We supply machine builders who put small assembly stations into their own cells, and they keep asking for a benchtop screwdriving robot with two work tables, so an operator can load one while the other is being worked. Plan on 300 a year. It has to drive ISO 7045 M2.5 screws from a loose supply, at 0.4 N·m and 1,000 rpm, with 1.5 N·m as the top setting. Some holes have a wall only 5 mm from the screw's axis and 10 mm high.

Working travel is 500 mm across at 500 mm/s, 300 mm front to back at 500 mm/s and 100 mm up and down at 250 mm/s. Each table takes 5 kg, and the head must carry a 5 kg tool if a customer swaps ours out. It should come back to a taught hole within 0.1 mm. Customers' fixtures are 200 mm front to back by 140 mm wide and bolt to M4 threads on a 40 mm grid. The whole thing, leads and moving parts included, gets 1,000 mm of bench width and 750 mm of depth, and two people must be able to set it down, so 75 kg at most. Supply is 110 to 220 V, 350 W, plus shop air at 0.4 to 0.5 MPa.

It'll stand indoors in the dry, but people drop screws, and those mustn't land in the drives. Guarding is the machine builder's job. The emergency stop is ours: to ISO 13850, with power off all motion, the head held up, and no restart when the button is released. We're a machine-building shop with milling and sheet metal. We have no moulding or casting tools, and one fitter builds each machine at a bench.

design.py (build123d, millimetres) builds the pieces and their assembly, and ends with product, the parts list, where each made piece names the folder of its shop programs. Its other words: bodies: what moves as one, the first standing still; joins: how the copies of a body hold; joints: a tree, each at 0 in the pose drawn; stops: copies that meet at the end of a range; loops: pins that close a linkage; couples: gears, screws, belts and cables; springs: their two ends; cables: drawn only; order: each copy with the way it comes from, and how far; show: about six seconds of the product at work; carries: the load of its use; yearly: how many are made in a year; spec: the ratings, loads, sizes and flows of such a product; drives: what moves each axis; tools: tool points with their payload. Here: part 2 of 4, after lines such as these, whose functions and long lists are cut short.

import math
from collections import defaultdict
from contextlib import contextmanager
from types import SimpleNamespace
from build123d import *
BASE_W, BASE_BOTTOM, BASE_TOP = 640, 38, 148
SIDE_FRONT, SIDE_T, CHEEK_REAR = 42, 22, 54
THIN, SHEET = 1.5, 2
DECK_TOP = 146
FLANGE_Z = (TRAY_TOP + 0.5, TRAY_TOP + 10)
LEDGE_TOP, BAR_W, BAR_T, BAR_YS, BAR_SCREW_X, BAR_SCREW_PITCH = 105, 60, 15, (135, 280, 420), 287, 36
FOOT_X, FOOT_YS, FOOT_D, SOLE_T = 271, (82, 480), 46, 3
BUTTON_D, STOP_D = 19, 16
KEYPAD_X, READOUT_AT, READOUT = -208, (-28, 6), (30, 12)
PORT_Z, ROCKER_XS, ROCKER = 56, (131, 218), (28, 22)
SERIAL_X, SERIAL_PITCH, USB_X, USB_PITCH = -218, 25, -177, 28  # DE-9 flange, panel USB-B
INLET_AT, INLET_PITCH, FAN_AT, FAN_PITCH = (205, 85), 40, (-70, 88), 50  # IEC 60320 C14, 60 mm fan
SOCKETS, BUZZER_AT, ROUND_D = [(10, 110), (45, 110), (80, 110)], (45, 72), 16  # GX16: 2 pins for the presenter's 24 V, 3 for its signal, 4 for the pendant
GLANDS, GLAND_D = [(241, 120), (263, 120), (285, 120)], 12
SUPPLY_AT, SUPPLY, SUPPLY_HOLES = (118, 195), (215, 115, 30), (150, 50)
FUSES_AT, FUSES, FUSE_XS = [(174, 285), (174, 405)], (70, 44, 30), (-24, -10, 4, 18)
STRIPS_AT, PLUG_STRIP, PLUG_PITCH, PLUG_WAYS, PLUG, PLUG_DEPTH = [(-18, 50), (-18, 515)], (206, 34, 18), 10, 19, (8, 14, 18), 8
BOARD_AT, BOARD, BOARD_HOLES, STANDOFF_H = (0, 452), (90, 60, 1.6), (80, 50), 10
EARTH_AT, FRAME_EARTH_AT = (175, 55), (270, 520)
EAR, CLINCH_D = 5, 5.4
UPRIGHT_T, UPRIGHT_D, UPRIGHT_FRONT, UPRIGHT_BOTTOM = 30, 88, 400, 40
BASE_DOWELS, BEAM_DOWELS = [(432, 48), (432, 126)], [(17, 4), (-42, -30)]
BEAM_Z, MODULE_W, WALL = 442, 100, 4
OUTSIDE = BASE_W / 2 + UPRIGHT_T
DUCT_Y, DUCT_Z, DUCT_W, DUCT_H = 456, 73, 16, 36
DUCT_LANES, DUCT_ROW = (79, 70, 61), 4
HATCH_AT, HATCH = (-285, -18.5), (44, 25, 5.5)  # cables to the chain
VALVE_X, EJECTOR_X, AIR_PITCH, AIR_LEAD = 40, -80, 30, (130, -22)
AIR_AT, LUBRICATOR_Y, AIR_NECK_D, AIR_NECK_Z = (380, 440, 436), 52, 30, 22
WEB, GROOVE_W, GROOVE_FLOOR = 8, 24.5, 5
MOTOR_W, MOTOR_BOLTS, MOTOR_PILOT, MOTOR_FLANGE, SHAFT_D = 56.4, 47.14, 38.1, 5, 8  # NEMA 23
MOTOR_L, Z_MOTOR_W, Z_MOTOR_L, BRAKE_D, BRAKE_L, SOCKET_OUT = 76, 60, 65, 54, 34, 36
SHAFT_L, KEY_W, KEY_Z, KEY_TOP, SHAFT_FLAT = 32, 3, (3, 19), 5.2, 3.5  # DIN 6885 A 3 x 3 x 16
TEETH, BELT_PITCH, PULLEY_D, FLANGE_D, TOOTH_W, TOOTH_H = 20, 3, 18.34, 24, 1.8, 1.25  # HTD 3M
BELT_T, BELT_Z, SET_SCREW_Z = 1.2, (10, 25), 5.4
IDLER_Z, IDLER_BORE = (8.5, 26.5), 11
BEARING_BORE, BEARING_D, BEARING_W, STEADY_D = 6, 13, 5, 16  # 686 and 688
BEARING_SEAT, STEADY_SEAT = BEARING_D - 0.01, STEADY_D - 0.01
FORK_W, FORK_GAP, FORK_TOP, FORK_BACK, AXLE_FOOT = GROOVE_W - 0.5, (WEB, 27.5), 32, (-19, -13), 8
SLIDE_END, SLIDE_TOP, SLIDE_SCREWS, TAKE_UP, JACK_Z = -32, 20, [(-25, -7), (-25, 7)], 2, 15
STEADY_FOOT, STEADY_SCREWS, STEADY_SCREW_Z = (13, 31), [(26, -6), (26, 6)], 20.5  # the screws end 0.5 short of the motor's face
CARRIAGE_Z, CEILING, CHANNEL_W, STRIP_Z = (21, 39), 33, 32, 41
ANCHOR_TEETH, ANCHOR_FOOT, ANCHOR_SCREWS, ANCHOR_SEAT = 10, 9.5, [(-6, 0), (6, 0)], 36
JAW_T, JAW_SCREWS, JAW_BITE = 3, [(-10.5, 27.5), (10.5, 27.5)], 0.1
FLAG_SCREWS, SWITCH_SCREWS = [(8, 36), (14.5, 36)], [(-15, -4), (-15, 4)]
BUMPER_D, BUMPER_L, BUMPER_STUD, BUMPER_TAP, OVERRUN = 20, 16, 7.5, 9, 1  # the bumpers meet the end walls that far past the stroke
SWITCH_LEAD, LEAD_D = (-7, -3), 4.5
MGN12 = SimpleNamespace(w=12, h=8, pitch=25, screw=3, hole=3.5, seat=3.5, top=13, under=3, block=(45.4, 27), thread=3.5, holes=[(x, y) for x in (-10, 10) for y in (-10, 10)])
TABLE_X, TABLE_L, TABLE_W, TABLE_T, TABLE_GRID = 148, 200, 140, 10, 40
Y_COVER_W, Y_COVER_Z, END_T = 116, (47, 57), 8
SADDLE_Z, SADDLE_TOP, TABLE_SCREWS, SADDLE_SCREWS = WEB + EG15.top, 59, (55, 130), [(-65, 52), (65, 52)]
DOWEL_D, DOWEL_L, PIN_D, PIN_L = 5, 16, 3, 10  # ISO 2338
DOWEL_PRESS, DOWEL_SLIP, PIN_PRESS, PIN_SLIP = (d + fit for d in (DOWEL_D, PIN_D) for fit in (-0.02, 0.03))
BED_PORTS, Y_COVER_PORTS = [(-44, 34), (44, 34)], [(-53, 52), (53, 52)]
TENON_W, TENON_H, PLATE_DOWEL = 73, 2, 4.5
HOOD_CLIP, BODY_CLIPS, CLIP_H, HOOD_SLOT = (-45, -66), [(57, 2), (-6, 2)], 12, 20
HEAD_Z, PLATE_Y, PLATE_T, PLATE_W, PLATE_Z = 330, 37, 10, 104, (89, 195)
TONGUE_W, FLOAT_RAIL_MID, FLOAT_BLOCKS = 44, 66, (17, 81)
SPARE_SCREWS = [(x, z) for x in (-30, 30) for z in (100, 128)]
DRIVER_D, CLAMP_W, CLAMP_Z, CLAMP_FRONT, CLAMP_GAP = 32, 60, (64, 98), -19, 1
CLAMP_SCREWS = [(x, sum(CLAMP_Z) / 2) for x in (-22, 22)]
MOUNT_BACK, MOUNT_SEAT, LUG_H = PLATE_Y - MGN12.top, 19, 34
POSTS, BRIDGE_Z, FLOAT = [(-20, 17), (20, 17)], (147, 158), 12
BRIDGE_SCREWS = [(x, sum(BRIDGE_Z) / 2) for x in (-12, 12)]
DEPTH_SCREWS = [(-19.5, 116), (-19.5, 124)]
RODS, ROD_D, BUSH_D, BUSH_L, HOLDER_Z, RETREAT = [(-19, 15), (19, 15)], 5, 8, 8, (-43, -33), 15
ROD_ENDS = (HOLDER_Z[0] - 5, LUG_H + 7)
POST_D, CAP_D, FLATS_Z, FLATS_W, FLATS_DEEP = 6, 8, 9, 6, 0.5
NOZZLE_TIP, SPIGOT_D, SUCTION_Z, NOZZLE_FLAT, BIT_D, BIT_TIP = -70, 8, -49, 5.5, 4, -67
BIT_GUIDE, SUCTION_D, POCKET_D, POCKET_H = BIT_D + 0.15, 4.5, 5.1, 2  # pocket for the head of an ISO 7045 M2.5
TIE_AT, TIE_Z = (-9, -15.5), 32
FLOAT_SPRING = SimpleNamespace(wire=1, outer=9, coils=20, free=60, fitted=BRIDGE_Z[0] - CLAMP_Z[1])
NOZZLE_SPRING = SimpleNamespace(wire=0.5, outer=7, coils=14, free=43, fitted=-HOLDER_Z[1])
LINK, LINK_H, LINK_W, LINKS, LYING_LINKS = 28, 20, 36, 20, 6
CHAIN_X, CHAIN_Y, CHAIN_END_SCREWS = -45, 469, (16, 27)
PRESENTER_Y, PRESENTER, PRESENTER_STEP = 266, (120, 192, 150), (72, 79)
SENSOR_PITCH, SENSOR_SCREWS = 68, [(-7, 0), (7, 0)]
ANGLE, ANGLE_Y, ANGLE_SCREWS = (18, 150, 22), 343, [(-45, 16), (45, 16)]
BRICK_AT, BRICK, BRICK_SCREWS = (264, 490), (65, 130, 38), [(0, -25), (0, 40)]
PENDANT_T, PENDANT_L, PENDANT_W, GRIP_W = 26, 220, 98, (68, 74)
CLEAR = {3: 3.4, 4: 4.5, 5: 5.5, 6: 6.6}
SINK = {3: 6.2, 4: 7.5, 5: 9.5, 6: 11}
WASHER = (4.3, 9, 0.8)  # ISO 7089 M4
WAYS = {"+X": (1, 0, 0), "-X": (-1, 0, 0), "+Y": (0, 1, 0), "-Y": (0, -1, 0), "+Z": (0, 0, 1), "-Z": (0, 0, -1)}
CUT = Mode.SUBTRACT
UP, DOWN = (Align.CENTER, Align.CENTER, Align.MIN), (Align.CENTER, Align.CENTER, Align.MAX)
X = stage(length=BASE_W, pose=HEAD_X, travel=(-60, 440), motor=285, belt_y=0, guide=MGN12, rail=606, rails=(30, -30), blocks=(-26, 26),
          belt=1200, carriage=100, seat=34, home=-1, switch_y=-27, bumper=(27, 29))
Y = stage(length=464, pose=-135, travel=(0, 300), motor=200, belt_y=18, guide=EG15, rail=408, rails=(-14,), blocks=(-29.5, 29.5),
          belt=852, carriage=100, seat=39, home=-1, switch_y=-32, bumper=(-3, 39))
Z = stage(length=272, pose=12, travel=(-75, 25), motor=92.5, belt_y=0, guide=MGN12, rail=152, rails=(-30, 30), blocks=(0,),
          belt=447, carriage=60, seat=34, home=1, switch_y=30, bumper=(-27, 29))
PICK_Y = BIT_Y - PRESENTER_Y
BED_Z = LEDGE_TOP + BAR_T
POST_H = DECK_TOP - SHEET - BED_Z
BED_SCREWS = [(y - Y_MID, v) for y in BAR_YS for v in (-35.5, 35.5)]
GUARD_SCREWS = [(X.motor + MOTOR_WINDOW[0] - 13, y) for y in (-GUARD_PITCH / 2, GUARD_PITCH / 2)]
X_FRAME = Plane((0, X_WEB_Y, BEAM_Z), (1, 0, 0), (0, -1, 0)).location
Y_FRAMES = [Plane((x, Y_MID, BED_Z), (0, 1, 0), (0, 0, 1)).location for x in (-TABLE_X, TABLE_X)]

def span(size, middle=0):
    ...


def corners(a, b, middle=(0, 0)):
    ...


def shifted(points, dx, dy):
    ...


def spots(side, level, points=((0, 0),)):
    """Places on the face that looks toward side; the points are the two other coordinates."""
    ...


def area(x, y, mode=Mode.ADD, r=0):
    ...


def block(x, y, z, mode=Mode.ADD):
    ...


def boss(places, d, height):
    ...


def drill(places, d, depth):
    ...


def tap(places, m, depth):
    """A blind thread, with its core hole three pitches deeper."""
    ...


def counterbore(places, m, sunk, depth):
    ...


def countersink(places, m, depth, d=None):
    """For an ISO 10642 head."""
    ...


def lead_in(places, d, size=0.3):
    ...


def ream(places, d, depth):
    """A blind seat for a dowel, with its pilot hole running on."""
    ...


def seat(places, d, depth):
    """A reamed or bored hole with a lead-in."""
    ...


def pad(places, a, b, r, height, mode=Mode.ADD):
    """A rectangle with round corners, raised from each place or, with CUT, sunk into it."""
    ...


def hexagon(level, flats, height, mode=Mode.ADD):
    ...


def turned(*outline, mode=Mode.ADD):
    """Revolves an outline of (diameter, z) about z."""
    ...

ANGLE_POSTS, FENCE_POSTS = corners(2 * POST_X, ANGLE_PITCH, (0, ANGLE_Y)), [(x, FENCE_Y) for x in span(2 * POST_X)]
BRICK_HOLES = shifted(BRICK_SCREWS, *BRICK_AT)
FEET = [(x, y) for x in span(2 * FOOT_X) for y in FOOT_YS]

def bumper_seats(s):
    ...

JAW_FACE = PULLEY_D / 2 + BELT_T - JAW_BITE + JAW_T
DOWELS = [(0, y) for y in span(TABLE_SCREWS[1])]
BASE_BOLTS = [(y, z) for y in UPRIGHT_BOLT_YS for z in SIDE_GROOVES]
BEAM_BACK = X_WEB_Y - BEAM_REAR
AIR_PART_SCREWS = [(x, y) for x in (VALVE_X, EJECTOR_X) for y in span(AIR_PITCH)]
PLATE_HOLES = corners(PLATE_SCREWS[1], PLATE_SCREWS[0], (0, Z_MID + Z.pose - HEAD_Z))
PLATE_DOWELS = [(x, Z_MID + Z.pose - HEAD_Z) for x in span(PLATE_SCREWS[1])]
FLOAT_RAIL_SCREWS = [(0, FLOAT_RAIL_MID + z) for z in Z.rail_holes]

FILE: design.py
MOUNT_SCREWS = [(x, z + at) for at in FLOAT_BLOCKS for z, x in MGN12.holes]


def make_z_plate():
    with BuildPart() as plate:
        with BuildSketch(Plane.XZ.offset(-PLATE_Y - PLATE_T)) as outline:
            area(span(PLATE_W), PLATE_Z, r=1)
            area(span(TONGUE_W), (FLOAT_RAIL_MID - Z.rail / 2, PLATE_Z[0] + 10), r=1)
            fillet(outline.vertices().filter_by(lambda v: abs(v.X) < TONGUE_W and round(v.Y) == PLATE_Z[0]), 5.5)
        extrude(amount=PLATE_T)
        counterbore(spots("-Y", PLATE_Y, PLATE_HOLES), 5, 6, PLATE_T)
        drill(spots("-Y", PLATE_Y, FLOAT_RAIL_SCREWS + DEPTH_SCREWS), 3, PLATE_T)
        drill(spots("-Y", PLATE_Y, [(x, PLATE_Z[1] - 8 - 10 * k) for x in span(70) for k in range(5)]), 3, PLATE_T)  # M3 for other tools
        countersink(spots("-Y", PLATE_Y, SPARE_SCREWS), 4, PLATE_T, 4)  # spare tool threads, plugged with screws
        counterbore(spots("+Y", PLATE_Y + PLATE_T, BRIDGE_SCREWS), 4, 5, PLATE_T)
        ream(spots("+Y", PLATE_Y + PLATE_T, PLATE_DOWELS), DOWEL_SLIP, PLATE_DOWEL + 1)
    return plate.part


def make_spring_bridge():
    low, high = BRIDGE_Z
    with BuildPart() as bridge:
        with BuildSketch(Plane.XY.offset(low)):
            area(span(52), (11, PLATE_Y), r=1)
            Circle(20, mode=CUT)
        extrude(amount=high - low)
        drill(spots("+Z", high, POSTS), CLEAR[4], high - low)
        tap(spots("+Y", PLATE_Y, BRIDGE_SCREWS), 4, 9)
    return bridge.part


def make_driver_mount():
    low, high = CLAMP_Z
    with BuildPart() as mount:
        block(span(CLAMP_W), (0, MOUNT_BACK), (0, high))
        block(span(CLAMP_W), (0, 6), (0, LUG_H), CUT)
        block(span(CLAMP_W), (0, MOUNT_BACK - 4), (LUG_H, low), CUT)
        pad(spots("-Y", 0, [(x, low - 40) for x in span(CLAMP_W + 12)]), 20, 80, 5.5, MOUNT_BACK, CUT)
        drill(spots("+Z", high), DRIVER_D, high)
        drill(spots("-Z", 0, RODS), BUSH_D, LUG_H)
        lead_in(spots("-Z", 0, RODS), BUSH_D)
        counterbore(spots("-Y", 0, MOUNT_SCREWS), 3, MOUNT_SEAT, MOUNT_BACK)
        tap(spots("-Y", 0, CLAMP_SCREWS), 5, 11)
        tap(spots("+Z", high, POSTS), 4, 9)
    return mount.part


def make_clamp_cap():
    with BuildPart() as cap:
        block(span(CLAMP_W), (CLAMP_FRONT, -CLAMP_GAP), CLAMP_Z)
        drill(spots("+Z", CLAMP_Z[1]), DRIVER_D, CLAMP_Z[1])
        counterbore(spots("-Y", CLAMP_FRONT, CLAMP_SCREWS), 5, 7, -CLAMP_FRONT)
    return cap.part


def spanner_flats(d):
    for y in span(d):
        block(span(d), span(2 * FLATS_DEEP, y), span(FLATS_W, FLATS_Z), CUT)


def make_float_post():
    shoulder, top = FLOAT_SPRING.fitted - FLOAT, BRIDGE_Z[1] - CLAMP_Z[1] + 7
    with BuildPart() as post:
        turned((0, -7), (3, -7), (4, -6.5), (4, -1.5), (3, -1.5), (3, 0), (POST_D, 0), (POST_D, shoulder), (4, shoulder), (4, top - 0.5), (3, top), (0, top))
        spanner_flats(POST_D)
    return post.part


def make_nozzle_rod():
    d, (end, top) = ROD_D - 0.04, ROD_ENDS
    with BuildPart() as rod:
        turned((0, end), (2.2, end), (3, end + 0.4), (3, HOLDER_Z[1]), (d, HOLDER_Z[1]), (d, LUG_H - 0.5), (d - 0.6, LUG_H), (2.2, LUG_H),
               (2.2, LUG_H + 1.5), (3, LUG_H + 1.5), (3, top - 0.4), (2.2, top), (0, top))
    return rod.part


def make_rod_cap():
    """Stops the nozzle's rod on the guide going down, and under the clamp going up."""
    top = CLAMP_Z[0] - RETREAT - LUG_H
    with BuildPart() as cap:
        turned((0, 0), (CAP_D, 0), (CAP_D, top - 1), (CAP_D - 2, top), (0, top))
        spanner_flats(CAP_D)
        tap(spots("-Z", 0), 3, 8)
    return cap.part


def make_nozzle_holder():
    low, high = HOLDER_Z
    x, y = RODS[1]
    with BuildPart() as holder:
        with BuildSketch(Plane.XY.offset(low)) as outline:
            Polygon((-7, -9), (7, -9), (x + 5, y - 4), (x + 5, y + 5), (-x - 5, y + 5), (-x - 5, y - 4), align=None)
            fillet(outline.vertices(), 3)
        extrude(amount=high - low)
        drill(spots("+Z", high), SPIGOT_D, high - low)
        lead_in(spots("-Z", low), SPIGOT_D)
        drill(spots("+Z", high, RODS), CLEAR[3], high - low)  # the nozzle centres on the bit before the rods' nuts are tightened
        drill(spots("-Y", -9, [(0, (low + high) / 2)]), 3, 9)
    return holder.part


def make_nozzle():
    """The bit runs close in the spigot; the wider bore below it carries the suction to the pocket, whose shoulder seals on the screw's head and whose wall holds it square."""
    low, high = HOLDER_Z
    d = SPIGOT_D - 0.03
    with BuildPart() as nozzle:
        turned((SUCTION_D, NOZZLE_TIP), (6.5, NOZZLE_TIP), (7.5, low - 15), (13, low - 12), (13, low), (d, low), (d, high - 0.5), (d - 1, high), (BIT_GUIDE, high),
               (BIT_GUIDE, low - 1.85), (SUCTION_D, low - 2))
        seat(spots("-Z", NOZZLE_TIP), POCKET_D, POCKET_H)
        block(span(13), (-7, -NOZZLE_FLAT), (NOZZLE_TIP, low), CUT)
        drill(spots("-Y", -NOZZLE_FLAT, [(0, SUCTION_Z)]), 3, NOZZLE_FLAT)
    return nozzle.part


def coil(spring):
    with BuildPart() as tube:
        Cylinder(spring.outer / 2, spring.fitted, align=UP)
        Hole(spring.outer / 2 - spring.wire)
    return tube.part


def make_float_spring():
    return coil(FLOAT_SPRING)


def make_nozzle_spring():
    return coil(NOZZLE_SPRING)


def make_interface_board():
    with BuildPart() as board:
        Box(*BOARD, align=UP)
        drill(spots("+Z", BOARD[2], corners(*BOARD_HOLES)), 3.2, BOARD[2])
    return board.part


# Standard parts


def make_screw(standard, m, length):
    with BuildPart() as screw:
        tip = [(0, -length), (0.78 * m, -length), (m, 0.11 * m - length)]
        if standard == "ISO4762":
            head, top, key = {3: 5.5, 4: 7, 5: 8.5, 6: 10}[m], m, {3: 2.5, 4: 3, 5: 4, 6: 5}[m]
            turned(*tip, (m, 0), (head, 0), (head, 0.9 * m), (0.9 * head, m), (0, m))
        elif standard == "ISO7380":
            top, key = 0.55 * m, (m + 1) / 2
            turned(*tip, (m, 0), (1.9 * m, 0), (1.9 * m, 0.15 * top), (1.73 * m, 0.4 * top), (0.85 * m, top), (0, top))
        elif standard == "ISO10642":
            top, key = 0, (m + 1) / 2
            turned(*tip, (m, -0.62 * m), (2.24 * m, 0), (0, 0))
        else:
            top, key = 0, m / 2
            turned(*tip, (m, 0), (0, 0))
        hexagon(top, key, -0.4 * m, CUT)
    return screw.part


def make_nut(m, flats, height):
    with BuildPart() as nut:
        hexagon(0, flats, height)
        Hole(m / 2)
    return nut.part


def make_ring(bore, d, height):
    with BuildPart() as ring:
        Cylinder(d / 2, height, align=UP)
        Hole(bore / 2)
    return ring.part


def make_e_clip():
    with BuildPart() as clip:
        add(make_ring(4, 9, 0.7))
        block((0, 5), span(3.3), (0, 0.7), CUT)
    return clip.part


def make_dowel(d, length):
    with BuildPart() as pin:
        Cylinder(d / 2, length, align=UP)
        chamfer(pin.edges().filter_by(GeomType.CIRCLE), d / 10)
    return pin.part


def make_deck_post():
    with BuildPart() as post:
        hexagon(0, 8, POST_H)
        boss(spots("-Z", 0), 4, 8)
        drill(spots("+Z", POST_H), 4, 10)
    return post.part


def make_foot_pad():
    with BuildPart() as foot:
        turned((0, SOLE_T), (FOOT_D, SOLE_T), (FOOT_D, 6), (34, 13), (18, 18), (10, 18), (10, 12), (0, 12))
        fillet(foot.edges().filter_by(GeomType.CIRCLE).filter_by(lambda e: e.radius > 15 and e.center().Z > SOLE_T + 1), 2.5)
    return foot.part


def make_foot_sole():
    with BuildPart() as sole:
        Cylinder(FOOT_D / 2, SOLE_T, align=UP)
        fillet(sole.edges().sort_by(Axis.Z)[0], 1.5)
    return sole.part


def make_foot_stud():
    with BuildPart() as stud:
        boss(spots("+Z", 12), 10, 44)
        hexagon(18, 12, 5)
    return stud.part


def make_clinch_nut():
    with BuildPart() as nut:
        turned((4, -0.9), (CLINCH_D, -0.9), (CLINCH_D, 0), (7.9, 0), (7.9, 2), (4, 2))
    return nut.part


def make_earth_stud():
    with BuildPart() as stud:
        turned((0, 0), (5.5, 0), (5.5, 1), (4, 1), (4, 10), (0, 10))
    return stud.part


def make_gland():
    with BuildPart() as gland:
        turned((0, -8), (GLAND_D, -8), (GLAND_D, 5.5), (16.7, 5.5), (16.7, 16), (GLAND_D, 22), (0, 22))
        hexagon(0, 15, 3.5)
        Hole(3)
    return gland.part


def make_duct_grommet():
    with BuildPart() as grommet:
        pad(spots("+X", 0, [(0, DUCT_Z)]), DUCT_W + 0.4, DUCT_H + 0.4, 4.7, 6)
        drill(spots("+X", 6, [(y, z) for y in (-DUCT_ROW, DUCT_ROW) for z in DUCT_LANES]), 6, 6)
    return grommet.part


def make_hatch_grommet():
    a, b, r = HATCH
    with BuildPart() as grommet:
        pad(spots("-Z", 0), a + 0.4, b + 0.4, r + 0.2, WALL)
        pad(spots("+Z", 0), a - 3, b - 3, r - 1.5, WALL, CUT)
    return grommet.part


def make_cable_clip():  # its tie is drawn to the thickest cable
    with BuildPart() as clip:
        turned((0, -5), (3, -5), (3, 0), (6, 0), (6, CLIP_H - 3.2), (0, CLIP_H - 3.2))
        boss(spots("+Y", -1.5, [(0, CLIP_H)]), 8.4, 3)
        drill(spots("+Y", 1.5, [(0, CLIP_H)]), 6, 3)
    return clip.part


# Bought parts of the axes


def stepper(width, length, brake=0):
    with BuildPart() as motor:
        pad(spots("-Z", 0), width, width, 4, length)
        pad(spots("-Z", -length, corners(MOTOR_W + 2, MOTOR_W + 2)), 22, 22, 4, length - MOTOR_FLANGE, CUT)
        turned((0, 0), (MOTOR_PILOT, 0), (MOTOR_PILOT, 1.1), (MOTOR_PILOT - 1, 1.6), (0, 1.6))
        if brake:
            boss(spots("-Z", -length), BRAKE_D, brake)
        block((-SOCKET_OUT, 0), span(16), (-30, -18))  # keyed socket
        drill(spots("+Z", 0, corners(MOTOR_BOLTS, MOTOR_BOLTS)), CLEAR[4], MOTOR_FLANGE)
        drill(spots("+Z", 1.6), SHAFT_D + 0.06, 50)
        drill(spots("+Z", -7.9), 26.4, 34.2)
    return motor.part


def make_motor_rotor():
    """With the key that comes in its shaft, and a flat for the second set screw."""
    low, high = KEY_Z
    with BuildPart() as rotor:
        turned((0, -48), (SHAFT_D, -48), (SHAFT_D, -42), (26, -42), (26, -8), (SHAFT_D, -8), (SHAFT_D, SHAFT_L - 0.5), (SHAFT_D - 1, SHAFT_L), (0, SHAFT_L))
        pad(spots("+X", 0, [(0, (low + high) / 2)]), KEY_W, high - low, 1.4, KEY_TOP)
        block(span(SHAFT_D), (SHAFT_FLAT, SHAFT_D), KEY_Z, CUT)
    return rotor.part


def toothed_wheel():
    low, high = IDLER_Z
    with BuildPart() as wheel:
        with BuildSketch(Plane.XY.offset(low)):
            Circle(PULLEY_D / 2)
            with PolarLocations(PULLEY_D / 2 - TOOTH_H + TOOTH_W / 2, TEETH):
                Circle(TOOTH_W / 2, mode=CUT)
        extrude(amount=high - low)
        boss(spots("+Z", low) + spots("-Z", high), FLANGE_D, 1)
    return wheel.part


HUB_SCREWS = spots("+X", 9, [(0, SET_SCREW_Z)]) + spots("+Y", 9, [(0, SET_SCREW_Z)])


def make_pulley():
    with BuildPart() as pulley:
        add(toothed_wheel())
        boss(spots("-Z", IDLER_Z[0]), 18, 6.3)
        Hole(SHAFT_D / 2)
        block((0, KEY_TOP + 0.2), span(KEY_W), (0, IDLER_Z[1]), CUT)
        drill(HUB_SCREWS, 3, 9)
    return pulley.part


def make_idler():
    low, high = IDLER_Z
    with BuildPart() as idler:
        add(toothed_wheel())
        Hole(IDLER_BORE / 2)
        seat(spots("-Z", low) + spots("+Z", high), BEARING_SEAT, BEARING_W)
    return idler.part


def make_belt(s):
    with BuildPart() as belt:
        with BuildSketch(Plane.XY.offset(BELT_Z[0])):
            SlotCenterToCenter(s.motor - s.idler, PULLEY_D + 2 * BELT_T)
            SlotCenterToCenter(s.motor - s.idler, PULLEY_D, mode=CUT)
        extrude(amount=BELT_Z[1] - BELT_Z[0])
    return belt.part


def rail_section(guide, play=0):
    with BuildSketch(Plane.YZ, mode=Mode.PRIVATE) as section:
        area(span(guide.w + 2 * play), (0, guide.h + 10 * play))
        with Locations(*[(y, guide.h - 2.5) for y in span(guide.w)]):
            Rectangle(2 - 2 * play, 2 - 2 * play, mode=CUT)
    return section.sketch


def make_rail(s):
    g, holes = s.guide, [(x, 0) for x in s.rail_holes]
    with BuildPart() as rail:
        extrude(rail_section(g), s.rail / 2, both=True)
        drill(spots("+Z", g.h, holes), g.hole, g.h)
        drill(spots("+Z", g.h, holes), SINK[g.screw], g.h - g.seat)
    return rail.part


def make_guide_block(g):
    length, width = g.block
    with BuildPart() as runner:
        block(span(length - 13), span(width), (g.under, g.top))
        block(span(length), span(width - 1), (g.under, g.top - 0.5))  # end caps with wipers
        extrude(rail_section(g, 0.03), length, both=True, mode=CUT)
        drill(spots("+Z", g.top, g.holes), g.screw, g.thread + 1)
    return runner.part


def make_bumper(height):
    with BuildPart() as bumper:
        turned((0, -BUMPER_STUD), (5, -BUMPER_STUD), (5, 0), (BUMPER_D, 0), (BUMPER_D, height - 1), (BUMPER_D - 2, height), (0, height))
    return bumper.part


POST_LENGTHS = {"Y bumper post": Y.bumper_reach[0] - BUMPER_L, "Lower bumper post": Z.bumper_reach[0] - BUMPER_L, "Upper bumper post": Z.bumper_reach[1] - BUMPER_L}


def make_bumper_post(length):
    with BuildPart() as post:
        hexagon(0, 8, length)
        boss(spots("-Z", 0), 5, BUMPER_STUD)
        drill(spots("+Z", length), 5, BUMPER_TAP)
    return post.part


def make_home_switch():
    with BuildPart() as switch:
        block((-19, -4), span(15), (WEB, WEB + 3))
        block((-10, -4), span(13), (WEB, WEB + 16))
        block((-10, -4), span(5), (WEB + 6, WEB + 16), CUT)
        drill(spots("+Z", WEB + 3, SWITCH_SCREWS), 3.2, 3)
    return switch.part


def make_depth_switch():
    x, z = DEPTH_SCREWS[0]
    with BuildPart() as switch:
        block(span(9, x), (PLATE_Y - 5, PLATE_Y), (z - 12, z + 13))
        block(span(9, x), (MOUNT_BACK + 0.8, PLATE_Y), (z - 12, z - 4))
        drill(spots("-Y", PLATE_Y - 5, DEPTH_SCREWS), 3.2, 5)
    return switch.part


# Drag chain: a link runs along x from its eye to its pin, and curls toward +y


def link_half(x, way, pin):
    """One end of a link, at x, with its side plates running toward way: the outer pair with eyes, or the inner pair with pins."""
    half = LINK_W / 2
    drill(spots("+Z", half, [(x, 0)]), LINK_H + 0.4, 4.4)
    drill(spots("-Z", -half, [(x, 0)]), LINK_H + 0.4, 4.4)
    for side, sign in (("+Z", 1), ("-Z", -1)):
        level = half - (4.2 if pin else 2)
        boss(spots(side, sign * level, [(x, 0)]), LINK_H, 2)
        block((x, x + 14 * way), span(LINK_H), (sign * level, sign * (level + 2)))
        if pin:
            boss(spots(side, sign * level, [(x, 0)]), pin, 4.2)
        else:
            drill(spots(side, sign * half, [(x, 0)]), 6.2, 2)


def link_body(start, end):
    block((start, end), span(LINK_H), span(LINK_W))
    block((start, end), span(LINK_H - 4), span(LINK_W - 8.4), CUT)


def make_chain_link(pin=6):
    with BuildPart() as link:
        link_body(7, LINK - 7)
        block((1, LINK - 1), (-LINK_H / 2, 2 - LINK_H / 2), span(LINK_W - 9))
        block((4, LINK - 4), (LINK_H / 2 - 2, LINK_H / 2), span(LINK_W - 9))
        link_half(0, 1, 0)
        link_half(LINK, -1, pin)
    return link.part


def chain_end(way, pin):
    with BuildPart() as end:
        link_body(7 * way, 33 * way)
        block((0, 33 * way), (0, LINK_H), span(LINK_W - 8.4), CUT)
        link_half(0, way, pin)
        drill(spots("-Y", -LINK_H / 2, [(way * x, 0) for x in CHAIN_END_SCREWS]), CLEAR[3], 2)
    return end.part


def make_chain_foot():
    with BuildPart() as foot:
        with Locations((-LYING_LINKS * LINK, 0)):
            add(chain_end(-1, 6.4))
        with Locations(*[(-k * LINK, 0) for k in range(2, LYING_LINKS + 1)]):
            add(make_chain_link(6.4))
        with Locations((-LINK, 0)):
            add(make_chain_link())
    return foot.part


# Electric screwdriver


def make_driver_shell():
    with BuildPart() as shell:
        with BuildSketch(Plane.XZ):
            with BuildLine():
                Polyline((17.5, 168), (17.5, 198), (15, 204), (6, 205), (6, 198), (14, 196), (14, 41), (15, 41), (DRIVER_D / 2, 44), (DRIVER_D / 2, 135))
                Spline((DRIVER_D / 2, 135), (17.5, 168), tangents=((0, 1), (0, 1)))
            make_face()
        revolve(axis=Axis.Z)
        block(span(12), (-20, -15), (109, 169), CUT)
        block((15, 20), span(8), (186, 200), CUT)
        for y in span(DRIVER_D + 4):
            block(span(0.6), span(4.8, y), (44, 198), CUT)  # seam of the two shells
    return shell.part


def make_driver_nose():
    with BuildPart() as nose:
        turned((10.4, 8), (21, 8), (24, 22), (29, 25), (30, 41), (22, 41), (18, 22), (10.4, 22))
        with Locations((0, 0, 26)), PolarLocations(15.2, 18):
            Cylinder(1, 12, align=UP, mode=CUT)  # grip of the torque ring
    return nose.part


def make_driver_lever():
    with BuildPart() as lever:
        with BuildSketch(Plane.YZ):
            Polygon((-15, 110), (-15, 168), (-19, 168), (-21.5, 140), (-22, 110), align=None)
        extrude(amount=5.5, both=True)
        fillet(lever.edges().filter_by(Axis.Y), 2)
    return lever.part


def make_driver_switch():
    with BuildPart() as switch:
        pad(spots("+X", 15, [(0, 193)]), 7, 13, 2, 5)
    return switch.part


def make_driver_gearmotor():  # clutch, two planetary stages, brushless motor and its board
    with BuildPart() as motor:
        turned((10.06, 41), (28, 41), (28, 98), (26, 98), (26, 160), (0, 160), (0, 60.1), (22.4, 60.1), (22.4, 47.9), (10.06, 47.9))
        block(span(22), span(1.6), (160, 192))
    return motor.part


def make_driver_spindle():
    with BuildPart() as spindle:
        turned((BIT_D, 0), (9, 0), (10, 1), (10, 48), (22, 48), (22, 60), (0, 60), (0, 24), (BIT_D, 24))
        block((1, 3), span(BIT_D), (18, 24))  # drives the bit's flat
    return spindle.part


def make_bit():
    with BuildPart() as bit:
        turned((0, BIT_TIP), (0.8, BIT_TIP), (3, BIT_TIP + 2.5), (3, BIT_TIP + 18), (BIT_D, BIT_TIP + 20), (BIT_D, 24), (0, 24))
        block((1, 3), span(BIT_D), (18, 24), CUT)
        with Locations((0, 0, BIT_TIP)), GridLocations(2.6, 2.6, 2, 2):
            Box(2, 2, 4, align=UP, mode=CUT)
    return bit.part


def make_driver_plug():
    with BuildPart() as plug:
        for x, z, lean, d in ((0, 205, 0, 14), (2, 240, 0, 14), (-1, 275, -10, 13), (-14, 312, -28, 9)):
            with BuildSketch(Pos(x, 0, z) * Rot(0, lean, 0)):
                Circle(d / 2)
        loft()
        boss(spots("-Z", 205), 12, 7)
    return plug.part


def make_cable_tag():
    with BuildPart() as tag:
        boss(spots("+X", -6), 9, 12)
        block(span(12), span(1), (0, 19))
        drill(spots("+X", 6), 6, 12)
    return tag.part


def make_tube_tie():
    """Leads the vacuum tube down the driver's nose."""
    with BuildPart() as tie:
        with BuildSketch(Plane.XY.offset(TIE_Z)):
            Circle(15.6)
            with Locations(TIE_AT):
                Circle(3)
                Circle(2.1, mode=CUT)
            Circle(14.8, mode=CUT)
        extrude(amount=2.5)
    return tie.part


def make_elbow():
    with BuildPart() as elbow:
        turned((0, -3), (3, -3), (3, 0), (8, 0), (8, 10), (0, 10))
        boss(spots("+Y", -5, [(0, 10)]), 9.5, 18)
        drill(spots("+Y", 13, [(0, 10)]), 4, 14)
        drill(spots("-Z", -3), 1.6, 13)
    return elbow.part


# Screw presenter: about the middle of its front foot line


FRONT_SCREWS = spots("-Y", 1, [(x, 31) for x in (-26, 0, 26)])
GATE_SCREWS = spots("-Y", 8, corners(16, 10, (0, PRESENTER_STEP[1] - 20)))
STEP_SCREWS = spots("+Z", PRESENTER_STEP[1] - 1, [p for x in span(SENSOR_PITCH) for p in shifted(SENSOR_SCREWS, x, PICK_Y)])
HOLD_DOWN_SCREW = spots("+Z", PRESENTER_STEP[1] - 1, [(7, PRESENTER_STEP[0] - 14)])
PRESENTER_SCREWS = [p for side in ("-X", "+X") for p in spots(side, WAYS[side][0] * PRESENTER[0] / 2, shifted(ANGLE_SCREWS, ANGLE_Y - PRESENTER_Y, 0))]


def raised(places, height):
    return [p * Pos(0, 0, height) for p in places]


def make_presenter_case():
    (w, d, h), (step, low) = PRESENTER, PRESENTER_STEP
    with BuildPart() as case:
        block(span(w), (step + 1, d), (0, h))
        fillet(case.edges().filter_by(Axis.Y).group_by(Axis.Z)[-1], 4)
        block(span(w), (1, step + 1), (0, low - 1))
        block(span(w - 8), (step + 12, d - 6), (low - 14, h), CUT)  # hopper
        block(span(w - 8), (14, d - 6), (12, low - 20), CUT)  # room of the motors and the vibrator
        block(span(28), (1, 8), (low - 30, low - 4), CUT)
        block(span(26), (step, step + 12), (low - 1, low + 22), CUT)
        boss(spots("+X", w / 2, [(93, 70)]), 14, 4)
        louvres = [(y, 70 + 12 * k) for y in (120, 160) for k in range(6)]
        pad(spots("-X", -w / 2, louvres) + spots("+X", w / 2, louvres), 30, 4, 1.5, 1.5, CUT)
        drill(PRESENTER_SCREWS, 4, 6)
        drill(HOLD_DOWN_SCREW, 4, 14)
        drill(FRONT_SCREWS + GATE_SCREWS + STEP_SCREWS, 3, 12)
    return case.part


def make_presenter_front():
    (w, _, h), (step, low) = PRESENTER, PRESENTER_STEP
    with BuildPart() as front:
        with BuildSketch(Plane.YZ):
            Polygon((0, 14), (1, 14), (1, low - 1), (step + 1, low - 1), (step + 1, h - 3), (step, h - 3), (step, low), (0, low), align=None)
        extrude(amount=w / 2 - 1.5, both=True)
        block(span(28), (0, 1), (low - 30, low - 4), CUT)
        block(span(26), (step, step + 1), (low, low + 22), CUT)
        drill(raised(FRONT_SCREWS + STEP_SCREWS, 1), CLEAR[3], 1)
        drill(raised(HOLD_DOWN_SCREW, 1), CLEAR[4], 1)
    return front.part


def make_presenter_rail():
    """The rotary separator, with the rail, its hold-down and the brush arm behind it."""
    step, low = PRESENTER_STEP
    with BuildPart() as rail:
        boss(spots("+Z", low, [(0, PICK_Y + 14)]), 32, 3)
        with Locations((0, PICK_Y + 14, low)), PolarLocations(15, 4):
            Box(4.6, 2.6, 3, align=UP, mode=CUT)
        block(span(9), (PICK_Y + 28, step + 90), (low, low + 5))
        block(span(2.6), (PICK_Y + 32, step + 86), (low + 1, low + 5), CUT)
        block((2, 12), (step - 22, step + 6), (low, low + 17))
        block((-10, 12), (step - 18, step + 6), (low + 9, low + 12))
        drill(raised(HOLD_DOWN_SCREW, 18), CLEAR[4], 17)
    return rail.part


def make_presenter_gate():
    low = PRESENTER_STEP[1]
    with BuildPart() as gate:
        block(span(26), (3, 8), (low - 29, low - 10))
        drill(raised(GATE_SCREWS, 5), CLEAR[3], 5)
    return gate.part


def make_presenter_sensor():
    with BuildPart() as sensor:
        pad(spots("+Z", 0), 30, 11, 1.5, 8)
        counterbore(spots("+Z", 8, SENSOR_SCREWS), 3, 3, 8)
    return sensor.part


def make_presenter_counter():
    with BuildPart() as counter:
        pad(spots("+Z", 0), 44, 33, 1.5, 1)
        pad(spots("+Z", 1, [(0, 6)]), 30, 13, 0.5, 0.5, CUT)
        boss(spots("+Z", 1, [(x, -9) for x in (-13, 0, 13)]), 7, 0.6)
    return counter.part


def make_presenter_lid():
    (w, d, h), step = PRESENTER, PRESENTER_STEP[0]
    with BuildPart() as lid:
        block(span(w - 8), (step + 12, d - 6), (h - 2, h))
        block(span(w - 10), (step + 9, d - 3), (h, h + 1.5))
    return lid.part


# Teach pendant: about the lower edge of its back


SCREEN, SCREEN_Z, KEYS, KEYS_Z = (80, 65), 175, (60, 112), 66


def make_pendant_case():
    with BuildPart() as case:
        with BuildSketch(Plane.XZ) as outline:
            half = [(GRIP_W[0] / 2, 0), (GRIP_W[1] / 2, 123), (PENDANT_W / 2, 133), (PENDANT_W / 2, PENDANT_L)]
            Polygon(*half, *[(-x, z) for x, z in half[::-1]], align=None)
            fillet(outline.vertices(), 9)
        extrude(amount=PENDANT_T)
        fillet(case.faces().filter_by(Axis.Y).edges(), 4)
        pad(spots("-Y", -PENDANT_T, [(0, SCREEN_Z)]), *SCREEN, 2, 2, CUT)
        pad(spots("-Y", -PENDANT_T, [(0, KEYS_Z)]), *KEYS, 3, 2, CUT)
        pad(spots("+X", PENDANT_W / 2, [(-PENDANT_T / 2, 169)]), 7, 14, 1, 6, CUT)  # USB port
        with BuildSketch(Plane.XZ.offset(PENDANT_T / 2)):
            add(outline.sketch_local)
            offset(amount=-0.5, mode=CUT)
        extrude(amount=0.4, both=True, mode=CUT)  # seam of the two shells
    return case.part


def make_pendant_screen():
    with BuildPart() as screen:
        pad(spots("+Z", 0), *SCREEN, 2, 1.2)
    return screen.part


def make_pendant_keys():
    with BuildPart() as membrane:
        pad(spots("+Z", 0), *KEYS, 3, 1.5)
        pad(spots("+Z", 1.5, [(11 * i, 10 * j - 48) for i in range(-2, 3) for j in range(7)]), 9, 7, 1.5, 1.5)
        pad(spots("+Z", 1.5, [(-20, 34), (0, 34), (-10, 43), (-10, 25), (11, 43), (11, 25), (21, 39), (21, 28)]), 8, 8, 2, 1.5)  # jog keys
    return membrane.part


# Air parts


def make_air_unit():
    """Filter-regulator with its gauge, and the lubricator behind it."""
    with BuildPart() as unit:
        pad(spots("+Z", -20, [(0, 0), (0, LUBRICATOR_Y)]), 38, 40, 9, 34)
        turned((0, 14), (37, 14), (37, AIR_NECK_Z), (AIR_NECK_D, AIR_NECK_Z), (AIR_NECK_D, 32), (28, 32), (27, 58), (24, 60), (0, 60))
        with Locations((0, 0, 36)), PolarLocations(14.4, 12):
            Cylinder(1.5, 24, align=UP, mode=CUT)
        boss(spots("+Y", -30), 17, LUBRICATOR_Y + 60)  # G1/4 ports with 8 mm push-in fittings
        boss(spots("+Z", 14, [(0, LUBRICATOR_Y)]), 15, 12)
        boss(spots("+X", 0), 14, 24)
        boss(spots("+X", 22), 38, 16)
        boss(spots("+X", 38), 41, 6)
        drill(spots("+X", 44), 36, 2)
        drill(spots("-Y", -30), 8, LUBRICATOR_Y + 60)
    return unit.part


def make_bowl(drain):
    with BuildPart() as bowl:
        Cylinder(13, 50, align=DOWN)
        fillet(bowl.edges().sort_by(Axis.Z)[0], 9)
        drill(spots("+Z", 0), 21, 42)
        if drain:
            turned((0, -49), (9, -49), (9, -54), (12, -54), (12, -60), (5, -61), (5, -66), (0, -66))
    return bowl.part


def make_valve():
    with BuildPart() as valve:
        block(span(44), span(40), (0, 4))
        block(span(44), span(20), (0, 26))
        block((-12, 12), span(20), (26, 48))
        boss(spots("+X", -32, [(0, 14)]), 14, 64)
        drill(spots("+X", 32, [(0, 14)]), 8, 64)
        drill(spots("+Z", 4, [(0, y) for y in span(AIR_PITCH)]), CLEAR[3], 4)
    return valve.part


def make_ejector():
    with BuildPart() as ejector:
        block(span(30), span(40), (0, 4))
        block(span(60), span(20), (0, 24))
        block((-15, 15), span(20), (24, 42))  # vacuum switch
        boss(spots("+X", 30, [(0, 14)]), 14, 10)
        boss(spots("-X", -30, [(0, 14)]), 18, 34)  # filter
        boss(spots("-Y", -10, [(22, 14)]), 12, 22)  # silencer
        drill(spots("+X", 40, [(0, 14)]), 8, 14)
        drill(spots("+X", 40, [(0, 14)]), 4, 104)
        drill(spots("-Y", -32, [(22, 14)]), 3, 32)
        drill(spots("+Z", 4, [(0, y) for y in span(AIR_PITCH)]), CLEAR[3], 4)
    return ejector.part


# Electrics: panel parts have the panel's face at z = 0


def solder_tags(level, pitch=7):
    for x in span(pitch):
        block(span(0.8, x), span(3), (level - 6, level))


def make_button():
    with BuildPart() as button:
        turned((0, -22), (17, -22), (17, -12), (BUTTON_D, -12), (BUTTON_D, 0), (22, 0), (22, 0.8), (19, 2), (15, 2), (15, 1), (14, 1), (14, 2), (0, 2))
        solder_tags(-22)
    return button.part


def make_stop_body():
    with BuildPart() as body:
        turned((0, -24), (15, -24), (15, -12), (STOP_D, -12), (STOP_D, 0), (24, 0), (24, 2), (20, 4), (0, 4))
        with Locations(*[(0, y) for y in span(7)]):
            solder_tags(-24)  # two normally closed contacts
    return body.part


def make_stop_mushroom():
    with BuildPart() as knob:
        turned((0, 4), (19, 4), (19, 11), (25, 12), (25, 19), (17, 21), (15, 20.4), (0, 20.4))
        fillet(knob.edges().filter_by(GeomType.CIRCLE).group_by(SortBy.RADIUS)[-1], 1.5)
    return knob.part


def make_rocker_frame():
    w, h = ROCKER
    with BuildPart() as frame:
        pad(spots("+Z", 0), w + 3, h + 3, 1, 2)
        block(span(w - 0.2), span(h - 0.2), (-18, 0))
        with BuildSketch(Plane.XZ):
            Polygon((-w / 2 + 0.1, -8), (w / 2 - 0.1, -8), (w / 2 + 0.5, -THIN), (-w / 2 - 0.5, -THIN), align=None)
        extrude(amount=4, both=True)
        for x in span(w - 3):
            block(span(1.2, x), span(h), (-14, 0), CUT)  # lets the catches spring in
        block(span(w - 7), span(h - 6), (-2, 2), CUT)
        solder_tags(-18, 12)
    return frame.part


def make_rocker():
    w, h = ROCKER[0] - 7, ROCKER[1] - 6
    with BuildPart() as rocker:
        with BuildSketch(Plane.XZ):
            Polygon((-w / 2, -2), (w / 2, -2), (w / 2, 6), (0, 3.5), (-w / 2, 3), align=None)
        extrude(amount=h / 2, both=True)
    return rocker.part


def make_keypad():
    with BuildPart() as keypad:
        pad(spots("+Z", 0), 110, 36, 2, 0.8)
        pad(spots("+Z", 0.8, [READOUT_AT]), *READOUT, 0, 0.8, CUT)
        pad(spots("+Z", 0.8, [(-41, -9), (-28, -9), (-15, -9), (44, 2), (44, -10)]), 10, 8, 2, 0.6)
        boss(spots("+Z", 0.8, [(2, -4), (6, 8), (17, 1), (18, -10), (29, 9), (31, -3)]), 9, 0.6)
    return keypad.part


def make_readout():
    with BuildPart() as readout:
        block(span(READOUT[0]), span(READOUT[1]), (-8, 0.8))
        pad(spots("+Z", 0.8, [(7 * k - 10.5, 0) for k in range(4)]), 5, 9, 0, 0.3, CUT)
    return readout.part


def make_serial_socket():
    with BuildPart() as socket:
        pad(spots("-Z", -THIN), 31, 12.5, 1.5, 5)
        pad(spots("-Z", -THIN), 17, 10, 2, 10 - THIN)
        with BuildSketch(Plane.XY.offset(-THIN)) as shell:
            Trapezoid(17, 8, 80, rotation=180)
            fillet(shell.vertices(), 2)
        extrude(amount=6)
        drill(spots("+Z", 6 - THIN, [(2.77 * k, 1.4) for k in range(-2, 3)] + [(2.77 * (k + 0.5), -1.4) for k in range(-2, 2)]), 1.1, 4)
        drill(spots("+Z", -THIN, [(x, 0) for x in span(SERIAL_PITCH)]), 3, 5)
    return socket.part

def make_usb_socket():
    with BuildPart() as socket:
        pad(spots("-Z", -THIN), 37, 14, 3, 7)
        pad(spots("-Z", 0.5), 14.4, 12.4, 1, 26)
        block(span(8.5), span(7.8), (-8, 0.5), CUT)
        drill(spots("+Z", -THIN, [(x, 0) for x in span(USB_PITCH)]), 3, 7)
    return socket.part


def make_inlet():
    with BuildPart() as inlet:
        pad(spots("+Z", 0), 49, 36, 5, 3)
        pad(spots("-Z", 0), 27.4, 31.4, 2, 34)
        pad(spots("+Z", 3, [(0, 5)]), 24, 16, 2.5, 16, CUT)
        pad(spots("+Z", 3, [(0, -10)]), 22, 7, 1, 1, CUT)  # fuse drawer
        pad(spots("+Z", -13, [(-7, 3), (0, 7), (7, 3)]), 2, 4, 0, 12)
        drill(spots("+Z", 3, [(x, 0) for x in span(INLET_PITCH)]), CLEAR[3], 3)
        solder_tags(-34, 14)
    return inlet.part


def make_round_socket():
    with BuildPart() as socket:
        turned((0, -12), (ROUND_D, -12), (ROUND_D, 0), (19, 0), (19, 2), (ROUND_D, 2), (ROUND_D, 8), (12.5, 8), (12.5, 1), (0, 1))
        block(span(2), (5, 7), (1, 8))  # key
        solder_tags(-12)
    return socket.part


def make_round_plug():
    with BuildPart() as plug:
        turned((ROUND_D, 2), (19, 2), (19, 11), (15, 12), (15, 22), (10, 28), (0, 28), (0, 9), (ROUND_D, 9))
    return plug.part


def make_buzzer():
    with BuildPart() as buzzer:
        turned((0, -24), (ROUND_D, -24), (ROUND_D, 0), (20, 0), (20, 8), (17, 10), (3, 10), (3, 5), (0, 5))
        solder_tags(-24)
    return buzzer.part


def make_fan():
    with BuildPart() as fan:
        pad(spots("+Z", 0), 60, 60, 4, 15)
        drill(spots("+Z", 15), 57, 15)
        boss(spots("+Z", 1), 24, 13)
        with Locations(*[Rot(0, 0, 360 / 7 * k) * Pos(20, 0, 7.5) * Rot(35, 0, 0) for k in range(7)]):
            Box(18, 12, 1)
        drill(spots("+Z", 15, corners(FAN_PITCH, FAN_PITCH)), CLEAR[4], 15)
    return fan.part


def make_power_supply():
    length, width, height = SUPPLY
    with BuildPart() as supply:
        Box(*SUPPLY, align=UP)
        block((length / 2 - 14, length / 2), span(width), (height - 10, height), CUT)  # covered terminal strip
        pad(spots("+Z", height, [(8 * k, 0) for k in range(-10, 9)]), 3, 80, 1, 1, CUT)
        drill(spots("-Z", 0, corners(*SUPPLY_HOLES)), 4, 5.5)
    return supply.part


def make_tray_unit(size, ribs):
    """A cased unit with a fixing ear at each end, and a row of plug-in terminals along each long side"""
    length, width, height = size
    with BuildPart() as unit:
        block(span(length + 2 * EAR + 6), span(width - 16), (0, 3))
        block(span(length), span(width - 16), (0, height))
        block(span(length - 12), span(width), (3, height - 10))
        for k in range(ribs):
            block(span(length - 20), span(3, 7 * (k - (ribs - 1) / 2)), (height - 4, height), CUT)
        pad(spots("+Z", 3, [(x, 0) for x in span(length + 4 * EAR)]), 2 * EAR + CLEAR[4], CLEAR[4], 2.2, 3, CUT)
    return unit.part


def make_fuse_block():
    with BuildPart() as fuses:
        add(make_tray_unit(FUSES, 0))
        pad(spots("+Z", FUSES[2], [(x, 0) for x in FUSE_XS]), 5, 19, 1, 4)
    return fuses.part


def make_socket_strip():
    with BuildPart() as strip:
        add(make_tray_unit(PLUG_STRIP, 0))
        with Locations(*[(PLUG_PITCH * (k - PLUG_WAYS // 2), 0, PLUG_STRIP[2] - PLUG_DEPTH) for k in range(PLUG_WAYS)]):
            add(make_harness_plug(), mode=CUT)
    return strip.part


def make_harness_plug():
    with BuildPart() as plug:
        Box(*PLUG, align=UP)
        chamfer(plug.edges().filter_by(Axis.Z).group_by(Axis.Y)[-1], 2)  # key
    return plug.part


def make_tag_sleeve():
    with BuildPart() as sleeve:
        pad(spots("+Z", 0), 4.5, 6.5, 1.5, 14)
        block(span(0.8), span(3), (0, 6), CUT)
        drill(spots("+Z", 14), 2.6, 9)
    return sleeve.part


def make_driver_supply():
    with BuildPart() as brick:
        Box(*BRICK, align=UP)
        fillet(brick.edges().filter_by_position(Axis.Z, 1, BRICK[2]), 4)
        drill(spots("-Z", 0, BRICK_SCREWS), 4, 10)
    return brick.part


def make_earth_lug():
    with BuildPart() as lug:
        add(make_ring(4.3, 9, 1))
        block(span(4), (3.5, 14), (0, 1))
        block(span(4), (8, 14), (0, 4))
    return lug.part


# Where each copy stands, what it moves with, and when it goes in
# Threads in the axes and the head that have no lock nut get medium thread locker.

PLACES, BODIES, STEPS = defaultdict(list), defaultdict(list, frame=[]), [[]]
JOINS, JOINTS, STOPS, COUPLES, DRIVES, SPRINGS = [], [], [], [], [], []
ABOVE, BELOW, FRONT, BEHIND, LEFT, RIGHT = (WAYS[k] for k in ("+Z", "-Z", "-Y", "+Y", "-X", "+X"))


def point(place, *local):
    return [round(v, 3) for v in (place * Pos(*local)).position]


def way(place, local=ABOVE):
    return [round(v, 5) for v in (place * Pos(local)).position - place.position]


def copy(piece, place, body="frame"):
    PLACES[piece].append(place)
    BODIES[body].append(f"{piece}-{len(PLACES[piece])}")
    return BODIES[body][-1]


def step(copies, side=None, travel=60, **how):
    STEPS[-1].append({"put": copies, **({"from": side, "travel": travel} if side and STEPS[-1] else {}), **how})


def put(piece, place, body="frame", side=None, travel=60):
    name = copy(piece, place, body)
    step([name], side or way(place), travel)
    return name


def fit(piece, places, body="frame", frame=Pos(), travel=40):
    """Like copies that all go in along their own axes."""
    names = [copy(piece, frame * p, body) for p in places]
    step(names, way(frame * places[0]), travel)
    return names


def unit(parts, side, body="frame", travel=60):
    """The parts of one bought unit go in together."""
    names = [copy(piece, place, body) for piece, place in parts]
    step(names, side, travel)
    return names


@contextmanager
def group(name, side, travel=60):
    STEPS.append([])
    yield
    steps = STEPS.pop()
    STEPS[-1].append({"group": name, "steps": steps})
    step(["@" + name], side, travel)


def clinch(sheet, places, body="frame"):
    JOINS.extend([nut, sheet, "press"] for nut in fit("Clinch nut M4", places, body, travel=10))


def dowel(into, places, body="frame", frame=Pos(), piece="Dowel"):
    JOINS.extend([pin, into, "press"] for pin in fit(piece, places, body, frame, 20))


def bearing(kind, place, housing, inner, outer, side):
    rings = [copy(kind + " outer ring", place, outer), copy(kind + " inner ring", place, inner)]
    step(rings, side, 20)
    JOINS.append([rings[0], housing, "press"])  # N7 seat, with retaining compound


def shroud(part, place, level, pitch):
    """Fully insulated receptacles on both mains tags of a panel part."""
    JOINS.extend([sleeve, part, "press"] for sleeve in fit("Tag sleeve", spots("-Z", level, [(x, 0) for x in span(pitch)]), frame=place, travel=10))


def earth(place, sheet=None):
    """A lug on bare metal, on a stud welded to this sheet or else under a screw of its own."""
    if sheet:
        JOINS.append([put("Earth stud", place, travel=15), sheet, "weld"])
        place *= Pos(0, 0, 1)
    put("Earth lug", place, travel=15)
    put("Lock nut M4" if sheet else "Button screw M4x8", place * Pos(0, 0, 1), travel=15)
    return place


def belt_axis(name, s, frame, extrusion, fixed, moving, rail, runner, carriage, motor, belt, rated, peak, speed, walls, posts=(None, None)):
    """Guides, carriage, motor, idler, belt, bumpers and home switch of one axis, on its extrusion. A bumper whose end wall is far away stands on a post."""
    out, start, at = way(frame), way(frame, LEFT), frame * Pos(s.pose, 0)
    fit(rail, spots("+Z", WEB, [(s.rail_mid, y) for y in s.rails]), fixed, frame, 60)
    fit({3: "Cap screw M3x10", 4: "Cap screw M4x12"}[s.guide.screw], spots("+Z", WEB + s.guide.seat, s.rail_screws), fixed, frame, 50)
    for x in s.blocks[::-1]:
        unit([(runner, at * Pos(x, y, WEB)) for y in s.rails], start, moving, s.length / 2 + s.pose + 70)

    drive, tail = frame * Pos(s.motor, s.belt_y), frame * Pos(s.idler, s.belt_y)
    with group(name + " motor", way(frame, BELOW), 90):
        stator, rotor = copy(motor, drive, fixed), copy(motor + " rotor", drive, name + " rotor")
        step([stator, rotor])
        pulley = put("Pulley", drive, name + " rotor")
        for side, tip in (("+X", KEY_TOP), ("+Y", SHAFT_FLAT)):
            fit("Set screw M3x5", spots(side, tip + 5, [(0, SET_SCREW_Z)]), name + " rotor", drive)
    fit("Cap screw M4x12", spots("-Z", -MOTOR_FLANGE, corners(MOTOR_BOLTS, MOTOR_BOLTS)), fixed, drive, 90)
    clamp = at * Pos(0, s.belt_y)
    # Idler, fork and clamp go on the belt at the bench; then its slack end is looped over the pulley's flange
    with group(name + " belt", out, 50):
        idler = put("Idler", tail, name + " idler")
        bearing("Bearing", tail * Pos(0, 0, IDLER_Z[0]), idler, fixed, name + " idler", way(frame, BELOW))
        put("Bearing spacer", tail * Pos(0, 0, IDLER_Z[0] + BEARING_W), fixed)
        bearing("Bearing", tail * Pos(0, 0, IDLER_Z[1] - BEARING_W), idler, fixed, name + " idler", out)
        band = copy(belt, frame * Pos((s.motor + s.idler) / 2, s.belt_y), fixed)
        step([band], in_place="threaded")
        put("Idler slide", tail, fixed, start, 40)
        put("Idler axle", tail, fixed, way(frame, BELOW), 40)
        put("E clip", tail * Pos(0, 0, IDLER_Z[1] + 0.05) * Rot(0, 0, 180), fixed, way(frame, RIGHT), 15)
        anchor = put("Belt anchor", clamp, moving, travel=30)
        dowel(anchor, spots("+Z", CEILING - PIN_L / 2), moving, clamp, "Anchor pin")
        put("Belt jaw", clamp, moving, way(frame, BEHIND), 20)
        fit("Button screw M3x10", spots("+Y", JAW_FACE, JAW_SCREWS), moving, clamp)
    with group(name + " steady", out, 40):
        bearing("Steady", drive * Pos(0, 0, FORK_TOP - BEARING_W), put("Shaft steady", drive, fixed), name + " rotor", fixed, out)
    fit("Cap screw M4x20", spots("+Z", SLIDE_TOP, SLIDE_SCREWS), fixed, tail, 50)
    fit("Cap screw M4x20", spots("+Z", STEADY_SCREW_Z, STEADY_SCREWS), fixed, drive, 50)

    with group(name + " carriage", out):
        put(carriage, at, moving)
        put("Home flag", at * s.flag, moving, way(at * s.flag, LEFT), 20)
        fit("Button screw M3x6", spots("-X", -1, FLAG_SCREWS), moving, at * s.flag)
        for place, post, end, wall in zip(bumper_seats(s), posts, s.stops, walls):
            if post:
                put(post, at * place, moving, travel=15)
                place *= Pos(0, 0, POST_LENGTHS[post])
            STOPS.append({"joint": name, "at": end, "between": [put("Tall bumper" if s is X else "Bumper", at * place, moving, travel=15), wall]})
    fit({3: "Cap screw M3x16", 4: "Cap screw M4x12"}[s.guide.screw], spots("+Z", s.seat, s.block_screws), moving, at)
    fit("Cap screw M3x10", spots("+Z", ANCHOR_SEAT, ANCHOR_SCREWS), moving, clamp)
    JOINS.append([put("Lead grommet", frame * s.switch * Pos(SWITCH_LEAD), fixed, travel=12), extrusion, "press"])
    put("Home switch", frame * s.switch, fixed, start if s.home < 0 else out)
    fit("Cap screw M3x10", spots("+Z", WEB + 3, SWITCH_SCREWS), fixed, frame * s.switch, 50)

    JOINTS.append({"name": name, "type": "slide", "on": fixed, "moves": moving, "at": point(at, 0, 0, WEB + s.guide.h), "axis": way(frame, RIGHT), "range": s.stops})
    for wheel, place in (("rotor", drive), ("idler", tail)):
        JOINTS.append({"name": f"{name} {wheel}", "type": "hinge", "on": fixed, "moves": f"{name} {wheel}", "at": point(place, 0, 0, sum(BELT_Z) / 2), "axis": out})
    COUPLES.append({"follows": name + " rotor", "drive": name, "ratio": -360 / (TEETH * BELT_PITCH), "between": [pulley, anchor], "belt": band})
    COUPLES.append({"follows": name + " idler", "drive": name + " rotor", "between": [idler, pulley], "belt": band})
    DRIVES.append({"joint": name, "by": [stator, rotor], "rated": rated, "peak": peak, "speed": speed, "brake": s is Z})


def panel_part(parts, nut, place, thickness):
    names = unit([(piece, place) for piece in parts], way(place), travel=50)
    put(nut, place * Pos(0, 0, -thickness) * Rot(180, 0, 0), travel=32)
    return names


# Base frame and the two tables
SIDES = dict(zip(("+X", "-X"), unit([("Right side", Pos(BASE_W / 2, 0)), ("Left side", Pos(-BASE_W / 2, 0))], ABOVE)))
for side, member in SIDES.items():
    dowel(member, spots("+Z", LEDGE_TOP - DOWEL_L / 2, [(WAYS[side][0] * BAR_SCREW_X, y) for y in BAR_YS]))
    dowel(member, spots(side, WAYS[side][0] * (BASE_W - DOWEL_L) / 2, BASE_DOWELS))
for k, place in enumerate(spots("+Z", 0, FEET)):
    with group(f"foot {k + 1}", BELOW, 30):
        unit([("Foot " + part, place) for part in ("pad", "sole", "stud")], ABOVE)
        put("Thin nut M10", place * Pos(0, 0, FLANGE_Z[0] - 5))
BARS = fit("Cross bar", spots("+Z", LEDGE_TOP, [(0, y) for y in BAR_YS]), travel=60)
for bar, y in zip(BARS[::2], BAR_YS[::2]):
    dowel(bar, spots("+Z", BED_Z - DOWEL_L / 2, [(x, y) for x in span(2 * TABLE_X)]))
fit("Deck post", spots("+Z", BED_Z, ANGLE_POSTS + FENCE_POSTS))
fit("Cap screw M6x25", spots("+Z", BED_Z, [p for y in BAR_YS for p in corners(2 * BAR_SCREW_X, BAR_SCREW_PITCH, (0, y))]), travel=60)
EARTHS = {"frame": earth(Pos(*FRAME_EARTH_AT, FLANGE_Z[1]))}
for turn, member in ((0, "Right side-1"), (180, "Left side-1")):
    place = Pos(0, DUCT_Y) * Rot(0, 0, turn) * Pos(BASE_W / 2 - SIDE_T, 0)
    JOINS.append([put("Duct grommet", place, side=way(place, LEFT), travel=15), member, "press"])
for axis, table, bed, plates in zip(("Y1", "Y2"), ("left table", "right table"), Y_FRAMES, ((1, 2), (3, 4))):
    channel = put("Y bed", bed)
    fit("Cap screw M4x16", spots("+Z", WEB, BED_SCREWS), frame=bed, travel=60)
    belt_axis(axis, Y, bed, channel, "frame", table, "Y rail", "Y block", "Saddle", "Motor", "Y belt", 120, 209, 500,
              [f"Y end plate-{k}" for k in plates], ("Y bumper post", None))
    ends = [bed * Rot(0, 0, turn) * Pos(-Y.length / 2, 0) for turn in (0, 180)]
    for end in ends:
        put("Y end plate", end, side=way(end, LEFT), travel=20)
        fit("Cap screw M4x12", spots("-X", 4 - END_T, BED_PORTS), frame=end)
    fit("Cap screw M4x20", spots("-X", -END_T, [(Y.belt_y, JACK_Z)]), frame=ends[0])
    put("Y cover", bed)
    for end in ends:
        fit("Flat screw M3x16", spots("-X", -END_T, Y_COVER_PORTS), frame=end)
    top = bed * Pos(Y.pose, 0, SADDLE_TOP)
    dowel("Saddle-" + axis[1], spots("+Z", -9, DOWELS), table, top)
    fit("Button screw M3x6", spots("-X", Y.pose - Y.carriage / 2, SADDLE_SCREWS), table, bed, 15)
    put("Table", top, table)
    fit("Cap screw M4x12", spots("+Z", TABLE_T - 5, corners(*TABLE_SCREWS)), table, top)

# Deck, with the presenter and the screwdriver's supply
with group("deck", BEHIND, 560):
    put("Deck", Pos(0, 0, DECK_TOP - SHEET))
    EARTHS["deck"] = earth(spots("-Z", DECK_TOP - SHEET, [(60, 490)])[0], "Deck-1")
    put("Driver supply", Pos(*BRICK_AT, DECK_TOP))
    fit("Button screw M4x10", spots("-Z", DECK_TOP - SHEET, BRICK_HOLES))
with group("presenter", ABOVE):
    feeder = Pos(0, PRESENTER_Y, DECK_TOP)
    unit([*[("Presenter " + part, feeder) for part in ("case", "front", "rail", "gate", "lid")],
          ("Presenter counter", feeder * spots("-Y", PRESENTER_STEP[0], [(32, 123)])[0]),
          *[("Presenter " + part, feeder * Pos(x, PICK_Y, PRESENTER_STEP[1])) for part, x in zip(("emitter", "receiver"), span(SENSOR_PITCH))]], ABOVE)
    for screw, places, height in (("Button screw M3x6", FRONT_SCREWS, 1), ("Button screw M3x10", GATE_SCREWS, 5), ("Cap screw M3x16", STEP_SCREWS, 6), ("Cap screw M4x30", HOLD_DOWN_SCREW, 18)):
        fit(screw, raised(places, height), frame=feeder)
    JOINS += [["Presenter counter-1", "Presenter front-1", "glue"], ["Presenter lid-1", "Presenter case-1", "rests"]]
    for turn, screws in ((180, PRESENTER_SCREWS[:2]), (0, PRESENTER_SCREWS[2:])):
        place = Pos(0, ANGLE_Y, DECK_TOP) * Rot(0, 0, turn) * Pos(PRESENTER[0] / 2, 0)
        put("Presenter bracket", place, side=way(place, RIGHT), travel=20)
        fit("Button screw M4x6", raised(screws, THIN), frame=feeder)
JOINS.append([put("Presenter fence", Pos(0, 0, DECK_TOP), side=BEHIND), "Deck-1", "glue"])  # once it is set, as its slots would let it slide back
SLOTS = spots("+Z", DECK_TOP + THIN, ANGLE_POSTS) + spots("+Z", DECK_TOP + SHEET, FENCE_POSTS)
fit("Washer M4", SLOTS)
fit("Button screw M4x10", raised(SLOTS, WASHER[2]))

# Gantry
put("Left upright", Pos(UPRIGHT_T / 2 - OUTSIDE, 0), side=LEFT)
fit("Cap screw M6x35", spots("-X", 6.5 - OUTSIDE, BASE_BOLTS), travel=50)
with group("beam", RIGHT, 20):
    put("Beam", X_FRAME)
    for side in SIDES:
        dowel("Beam-1", spots(side, WAYS[side][0] * (X.length - DOWEL_L) / 2, BEAM_DOWELS), frame=X_FRAME)
    belt_axis("X", X, X_FRAME, "Beam-1", "frame", "X slide", "X rail", "Guide block", "X carriage", "Motor", "X belt", 120, 209, 500, ("Left upright-1", "Right upright-1"))
    back = X_FRAME * Pos(0, 0, BEAM_BACK)
    put("Motor guard", back * Pos(X.motor, 0), side=BEHIND)
    fit("Button screw M3x6", spots("-Z", -THIN, GUARD_SCREWS), frame=back)
    JOINS.append([put("Beam grommet", back * Pos(AIR_LEAD), side=BEHIND, travel=20), "Beam-1", "press"])
    JOINS.append([put("Hatch grommet", X_FRAME * spots("+Y", MODULE_W / 2, [HATCH_AT])[0], travel=20), "Beam-1", "press"])
    put("Valve", back * spots("-Z", 0, [(VALVE_X, 0)])[0])
    put("Ejector", back * spots("-Z", 0, [(EJECTOR_X, 0)])[0])
    fit("Cap screw M3x8", spots("-Z", -4, AIR_PART_SCREWS), frame=back)
